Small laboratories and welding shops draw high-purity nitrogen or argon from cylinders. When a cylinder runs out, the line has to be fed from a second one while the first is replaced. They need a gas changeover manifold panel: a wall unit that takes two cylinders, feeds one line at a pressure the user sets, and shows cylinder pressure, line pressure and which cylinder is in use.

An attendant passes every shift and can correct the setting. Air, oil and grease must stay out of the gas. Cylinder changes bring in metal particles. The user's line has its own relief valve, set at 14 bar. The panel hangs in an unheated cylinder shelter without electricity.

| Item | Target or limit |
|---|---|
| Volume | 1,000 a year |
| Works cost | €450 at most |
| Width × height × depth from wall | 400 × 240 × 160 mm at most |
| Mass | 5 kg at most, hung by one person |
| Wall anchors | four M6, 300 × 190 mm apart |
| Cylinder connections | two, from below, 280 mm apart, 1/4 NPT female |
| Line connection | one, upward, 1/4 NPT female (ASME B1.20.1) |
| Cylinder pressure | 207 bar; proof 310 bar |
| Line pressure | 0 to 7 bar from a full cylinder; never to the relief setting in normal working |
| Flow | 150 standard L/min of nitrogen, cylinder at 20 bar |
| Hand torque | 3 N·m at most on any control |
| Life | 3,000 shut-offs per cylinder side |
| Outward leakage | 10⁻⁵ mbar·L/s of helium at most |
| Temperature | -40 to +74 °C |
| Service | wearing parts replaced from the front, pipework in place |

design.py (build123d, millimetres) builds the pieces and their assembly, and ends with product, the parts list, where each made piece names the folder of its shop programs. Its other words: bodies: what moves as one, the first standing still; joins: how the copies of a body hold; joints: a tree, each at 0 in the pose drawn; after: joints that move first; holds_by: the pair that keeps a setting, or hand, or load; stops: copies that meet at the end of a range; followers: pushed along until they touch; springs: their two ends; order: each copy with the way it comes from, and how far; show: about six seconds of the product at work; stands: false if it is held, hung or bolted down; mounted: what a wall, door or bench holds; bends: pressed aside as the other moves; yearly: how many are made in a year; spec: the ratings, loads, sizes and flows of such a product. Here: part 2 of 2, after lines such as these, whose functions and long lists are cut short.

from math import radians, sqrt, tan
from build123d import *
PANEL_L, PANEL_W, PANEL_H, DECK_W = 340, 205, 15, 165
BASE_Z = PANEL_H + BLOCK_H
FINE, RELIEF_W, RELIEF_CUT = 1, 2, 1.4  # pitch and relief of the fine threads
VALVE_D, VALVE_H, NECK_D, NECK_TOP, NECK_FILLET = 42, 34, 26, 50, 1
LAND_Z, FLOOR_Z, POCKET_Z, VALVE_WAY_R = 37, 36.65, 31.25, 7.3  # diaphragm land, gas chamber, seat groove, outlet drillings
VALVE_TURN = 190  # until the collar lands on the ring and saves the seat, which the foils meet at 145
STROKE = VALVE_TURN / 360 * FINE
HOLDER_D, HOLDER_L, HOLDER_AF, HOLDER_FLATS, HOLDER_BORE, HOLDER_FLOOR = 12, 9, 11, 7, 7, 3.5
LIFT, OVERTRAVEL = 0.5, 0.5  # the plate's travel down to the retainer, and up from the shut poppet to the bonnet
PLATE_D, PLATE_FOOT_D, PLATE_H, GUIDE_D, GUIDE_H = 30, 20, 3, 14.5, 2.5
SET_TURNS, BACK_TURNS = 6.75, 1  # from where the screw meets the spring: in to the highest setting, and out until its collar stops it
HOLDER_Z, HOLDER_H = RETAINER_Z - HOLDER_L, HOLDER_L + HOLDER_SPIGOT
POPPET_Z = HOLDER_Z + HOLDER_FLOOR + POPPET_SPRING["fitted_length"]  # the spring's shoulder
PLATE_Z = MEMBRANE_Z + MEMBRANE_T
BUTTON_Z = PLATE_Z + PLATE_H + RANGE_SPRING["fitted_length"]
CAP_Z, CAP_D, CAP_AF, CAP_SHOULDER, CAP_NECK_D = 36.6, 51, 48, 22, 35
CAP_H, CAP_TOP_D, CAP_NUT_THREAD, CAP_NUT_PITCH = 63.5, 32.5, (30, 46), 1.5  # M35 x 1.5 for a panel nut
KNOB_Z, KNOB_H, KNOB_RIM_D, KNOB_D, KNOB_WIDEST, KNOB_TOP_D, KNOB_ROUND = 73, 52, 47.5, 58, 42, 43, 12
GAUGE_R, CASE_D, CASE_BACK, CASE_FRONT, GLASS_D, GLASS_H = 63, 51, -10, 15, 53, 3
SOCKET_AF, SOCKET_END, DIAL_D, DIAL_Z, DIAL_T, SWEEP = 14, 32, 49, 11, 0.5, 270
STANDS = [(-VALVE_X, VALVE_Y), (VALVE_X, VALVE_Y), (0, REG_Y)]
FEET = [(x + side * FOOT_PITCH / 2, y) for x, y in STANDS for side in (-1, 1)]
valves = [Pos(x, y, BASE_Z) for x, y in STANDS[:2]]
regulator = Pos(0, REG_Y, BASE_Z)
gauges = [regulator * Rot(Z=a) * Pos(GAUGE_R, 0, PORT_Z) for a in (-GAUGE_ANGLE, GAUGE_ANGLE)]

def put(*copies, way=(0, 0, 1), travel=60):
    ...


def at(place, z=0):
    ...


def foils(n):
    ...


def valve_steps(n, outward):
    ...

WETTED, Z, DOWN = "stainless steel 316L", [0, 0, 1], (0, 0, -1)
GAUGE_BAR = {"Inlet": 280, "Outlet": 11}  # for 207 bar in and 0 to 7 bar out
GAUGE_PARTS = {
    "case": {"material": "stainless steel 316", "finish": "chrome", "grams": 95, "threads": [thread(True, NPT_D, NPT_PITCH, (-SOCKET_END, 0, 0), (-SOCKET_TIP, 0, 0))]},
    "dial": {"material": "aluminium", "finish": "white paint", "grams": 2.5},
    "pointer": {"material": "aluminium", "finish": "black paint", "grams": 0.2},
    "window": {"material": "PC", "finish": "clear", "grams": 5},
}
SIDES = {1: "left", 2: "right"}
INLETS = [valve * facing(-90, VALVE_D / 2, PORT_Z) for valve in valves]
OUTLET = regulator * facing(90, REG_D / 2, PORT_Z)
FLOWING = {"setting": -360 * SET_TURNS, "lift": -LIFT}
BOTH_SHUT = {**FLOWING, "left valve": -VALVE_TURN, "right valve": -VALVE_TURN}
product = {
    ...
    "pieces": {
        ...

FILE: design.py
        **{f"{side} gauge {part}": {"bought": f"pressure gauge 50, 0 to {bar} bar, 316 wetted, 1/4 NPT below", **entry} for side, bar in GAUGE_BAR.items() for part, entry in GAUGE_PARTS.items()},
        "Stem washer": {"bought": "ISO7089 M5", "finish": "stainless steel"},
        "Stem nut": {"bought": "ISO7040 M5", "finish": "stainless steel"},
        "Knob nut": {"bought": "ISO4035 M10x1", "finish": "stainless steel"},
        "Lock washer": {"bought": "spring lock washer M5, DIN 127 B, A2", "material": "stainless steel 304", "finish": "stainless steel", "grams": 0.4},
        "Body screw": {"bought": "ISO4762 M5x25", "finish": "stainless steel"},
    },
    "bodies": {
        "frame": ["Panel-1"],
        **{f"{side} knob": [f"{name}-{n}" for name in ("Valve stem", "Valve knob", "Stem washer", "Stem nut", "Valve label")] for n, side in SIDES.items()},
        **{f"{side} diaphragms": [*foils(n), f"Presser button-{n}"] for n, side in SIDES.items()},  # the domes flex and do not slide
        "regulator knob": ["Adjusting screw-1", "Knob insert-1", "Regulator knob-1", "Knob nut-1", "Knob plug-1"],
        "spring button": ["Spring button-1"],
        "poppet": ["Poppet-1", "Regulator diaphragm-1", "Diaphragm plate-1"],  # only the two springs keep these together; trapped gas lifts the last two by the overtravel
        "inlet pointer": ["Inlet gauge pointer-1"],
        "outlet pointer": ["Outlet gauge pointer-1"],
    },
    "joins": [
        *[[f"{a}-{n}", f"{b}-{n}", how] for n in SIDES for a, b, how in (("Valve body", "Valve seat", "stake"), ("Indicator", "Valve bonnet", "press"), ("Valve label", "Valve knob", "glue"))],
        ["Regulator knob-1", "Knob insert-1", "overmould"], ["Knob plug-1", "Regulator knob-1", "clamp"], ["Filter-1", "Seat holder-1", "press"], ["Regulator seat-1", "Seat retainer-1", "press"],
        *[[f"{side} gauge window-1", f"{side} gauge case-1", "press"] for side in GAUGE_BAR],  # twisted in behind the case's dimples
    ],
    "joints": [
        *[{"name": f"{side} valve", "type": "screw", "on": "frame", "moves": f"{side} knob", "at": at(valves[n - 1], NECK_TOP), "axis": Z, "pitch": FINE, "range": [-VALVE_TURN, 0]} for n, side in SIDES.items()],
        *[{"name": f"{side} dome", "type": "slide", "on": "frame", "moves": f"{side} diaphragms", "at": at(valves[n - 1], LAND_Z), "axis": Z, "range": [-STROKE, 0]} for n, side in SIDES.items()],
        {"name": "setting", "type": "screw", "on": "frame", "moves": "regulator knob", "at": at(regulator, CAP_Z + CAP_H), "axis": Z, "pitch": FINE, "range": [-360 * SET_TURNS, 360 * BACK_TURNS]},
        {"name": "spring load", "type": "slide", "on": "frame", "moves": "spring button", "at": at(regulator, BUTTON_Z), "axis": Z, "range": [-SET_TURNS * FINE, 0]},
        {"name": "lift", "type": "slide", "on": "frame", "moves": "poppet", "at": at(regulator, POPPET_Z), "axis": Z, "range": [-LIFT, 0], "holds_by": "load", "after": {"setting": -360 * SET_TURNS}},
        *[{"name": f"{side} pressure", "type": "hinge", "on": "frame", "moves": f"{side} pointer", "at": at(gauge, DIAL_Z), "axis": Z, "range": [-SWEEP, 0], "holds_by": "load"} for side, gauge in zip(("inlet", "outlet"), gauges)],
    ],
    "stops": [
        *[{"joint": f"{side} valve", "at": end, "between": [f"Valve stem-{n}", f"{stop}-{n}"]} for n, side in SIDES.items() for end, stop in ((0, "Valve bonnet"), (-VALVE_TURN, "Clamp ring"))],
        *[{"joint": f"{side} dome", "at": -STROKE, "between": [foils(n)[0], f"Valve seat-{n}"]} for n, side in SIDES.items()],
        {"joint": "setting", "at": 360 * BACK_TURNS, "between": ["Adjusting screw-1", "Regulator bonnet-1"]},
        {"joint": "setting", "at": -360 * SET_TURNS, "between": ["Knob insert-1", "Regulator bonnet-1"]},
        {"joint": "lift", "at": 0, "between": ["Poppet-1", "Regulator seat-1"]},
        {"joint": "lift", "at": -LIFT, "between": ["Regulator diaphragm-1", "Seat retainer-1"]},
    ],
    "followers": [
        *[{"joint": f"{side} dome", "between": [f"Presser button-{n}", f"Valve stem-{n}"], "toward": 1} for n, side in SIDES.items()],
        {"joint": "spring load", "between": ["Spring button-1", "Adjusting screw-1"], "toward": 1},
    ],
    "bends": [*[[foil, f"Valve body-{n}"] for n in SIDES for foil in foils(n)], ["Regulator diaphragm-1", "Regulator body-1"]],  # their rims stay clamped while their middles move
    "springs": [
        {"copy": "Range spring-1", "from": ["poppet", at(regulator, PLATE_Z + PLATE_H)], "to": ["spring button", at(regulator, BUTTON_Z)]},
        {"copy": "Poppet spring-1", "from": ["frame", at(regulator, HOLDER_Z + HOLDER_FLOOR)], "to": ["poppet", at(regulator, POPPET_Z)]},
    ],
    "order": [
        {"put": ["Panel-1"]},
        *put(*[f"Foot block-{n + 1}" for n in range(len(STANDS))]),
        {"group": "pipework", "steps": [
            {"put": ["Regulator body-1"]},
            {"group": "holder", "steps": [{"put": ["Seat holder-1"]}, *put("Filter-1", way=DOWN)]},
            {"group": "cartridge", "steps": [{"put": ["Seat retainer-1"]}, *put("Regulator seat-1", "Poppet-1", "Poppet spring-1", "@holder", way=DOWN)]},
            *put("Flat seal-1", "@cartridge", "Regulator diaphragm-1", "Slip ring-1", "Diaphragm plate-1", "Range spring-1", "Spring button-1"),
            {"group": "bonnet", "steps": [{"put": ["Regulator bonnet-1"]}, *put("Adjusting screw-1", way=DOWN, travel=100)]},
            {"group": "knob", "steps": [{"put": ["Knob insert-1"]}, *put("Regulator knob-1")]},
            *put("@bonnet", "@knob", "Knob nut-1", "Knob plug-1", travel=80),
            *[{"put": [f"{side} gauge {part}-1" for part in GAUGE_PARTS], "from": list(Plane(gauge).x_dir), "travel": 30} for side, gauge in zip(GAUGE_BAR, gauges)],
            *put("Nipple-1", "Tee-1", way=(0, -1, 0)),
            {"group": "left valve", "steps": valve_steps(1, (-1, 0, 0))}, *put("Long tube-1", "@left valve", way=(-1, 0, 0)),
            {"group": "right valve", "steps": valve_steps(2, (1, 0, 0))}, *put("Long tube-2", "@right valve", way=(1, 0, 0)),
        ]},
        *put("@pipework"),
        *[{"put": [f"{name}-{n + 1}" for n in range(len(FEET))], "from": list(DOWN), "travel": 30} for name in ("Lock washer", "Body screw")],
    ],
    "show": [
        {"move": {"right valve": -VALVE_TURN}, "seconds": 1},
        {"move": {"inlet pressure": -200}, "seconds": 0.6},
        {"move": {"setting": -1800, "lift": -LIFT / 6, "outlet pressure": -120}, "seconds": 2},
        {"move": {"inlet pressure": -25, "lift": -LIFT}, "seconds": 1},
        {"move": {"left valve": -VALVE_TURN}, "seconds": 0.8},
        {"move": {"right valve": 0, "inlet pressure": -200, "lift": -LIFT / 6}, "seconds": 1},
    ],
    "stands": False,
    "mounted": ["Panel-1"],
    "spec": {
        "size": [PANEL_L, round(PANEL_W / 2 + gauges[1].position.Y + GLASS_D / 2), BASE_Z + KNOB_Z + KNOB_H], "bar": 207, "range_c": [-40, 74], "meets": ["N2", "Ar"],
        "grams": 3970,
        "wetted": [*[f"{name}-1" for name in ("Tee", "Nipple", "Regulator body", "Flat seal", "Filter", "Seat holder", "Poppet spring", "Poppet", "Regulator seat", "Seat retainer", "Regulator diaphragm", "Inlet gauge case", "Outlet gauge case")],
                   *[f"{name}-{n}" for name in ("Long tube", "Valve body", "Valve seat", "Port plug") for n in SIDES], *[foils(n)[0] for n in SIDES]],
        "loads": [{"in": copy, "bar": 207} for copy in ("Valve body-1", "Long tube-1", "Tee-1", "Nipple-1", "Regulator body-1")],
        "work": [*[{"drive": f"{side} valve", "by": "hand", "out": f"{side} dome", "travel": STROKE, "newtons": 2200} for side in SIDES.values()],
                 {"drive": "setting", "by": "hand", "out": "spring load", "travel": SET_TURNS * FINE, "newtons": 740}],
        "mates": [[f"{body}-{n}", "1/4 NPT", at(port), list(Plane(port).z_dir)] for body, n, port in (("Valve body", 1, INLETS[0]), ("Valve body", 2, INLETS[1]), ("Regulator body", 1, OUTLET))],
        "flows": [{"of": "nitrogen", "bar": 207, "in": at(INLETS[n - 1], -4), "out": at(OUTLET, -4), "bore": 2, "open": {**FLOWING, f"{SIDES[3 - n]} valve": -VALVE_TURN}, "shut": shut}
                  for n, shut in ((1, BOTH_SHUT), (2, BOTH_SHUT), (1, {"setting": 0, "lift": 0}))],
    },
}
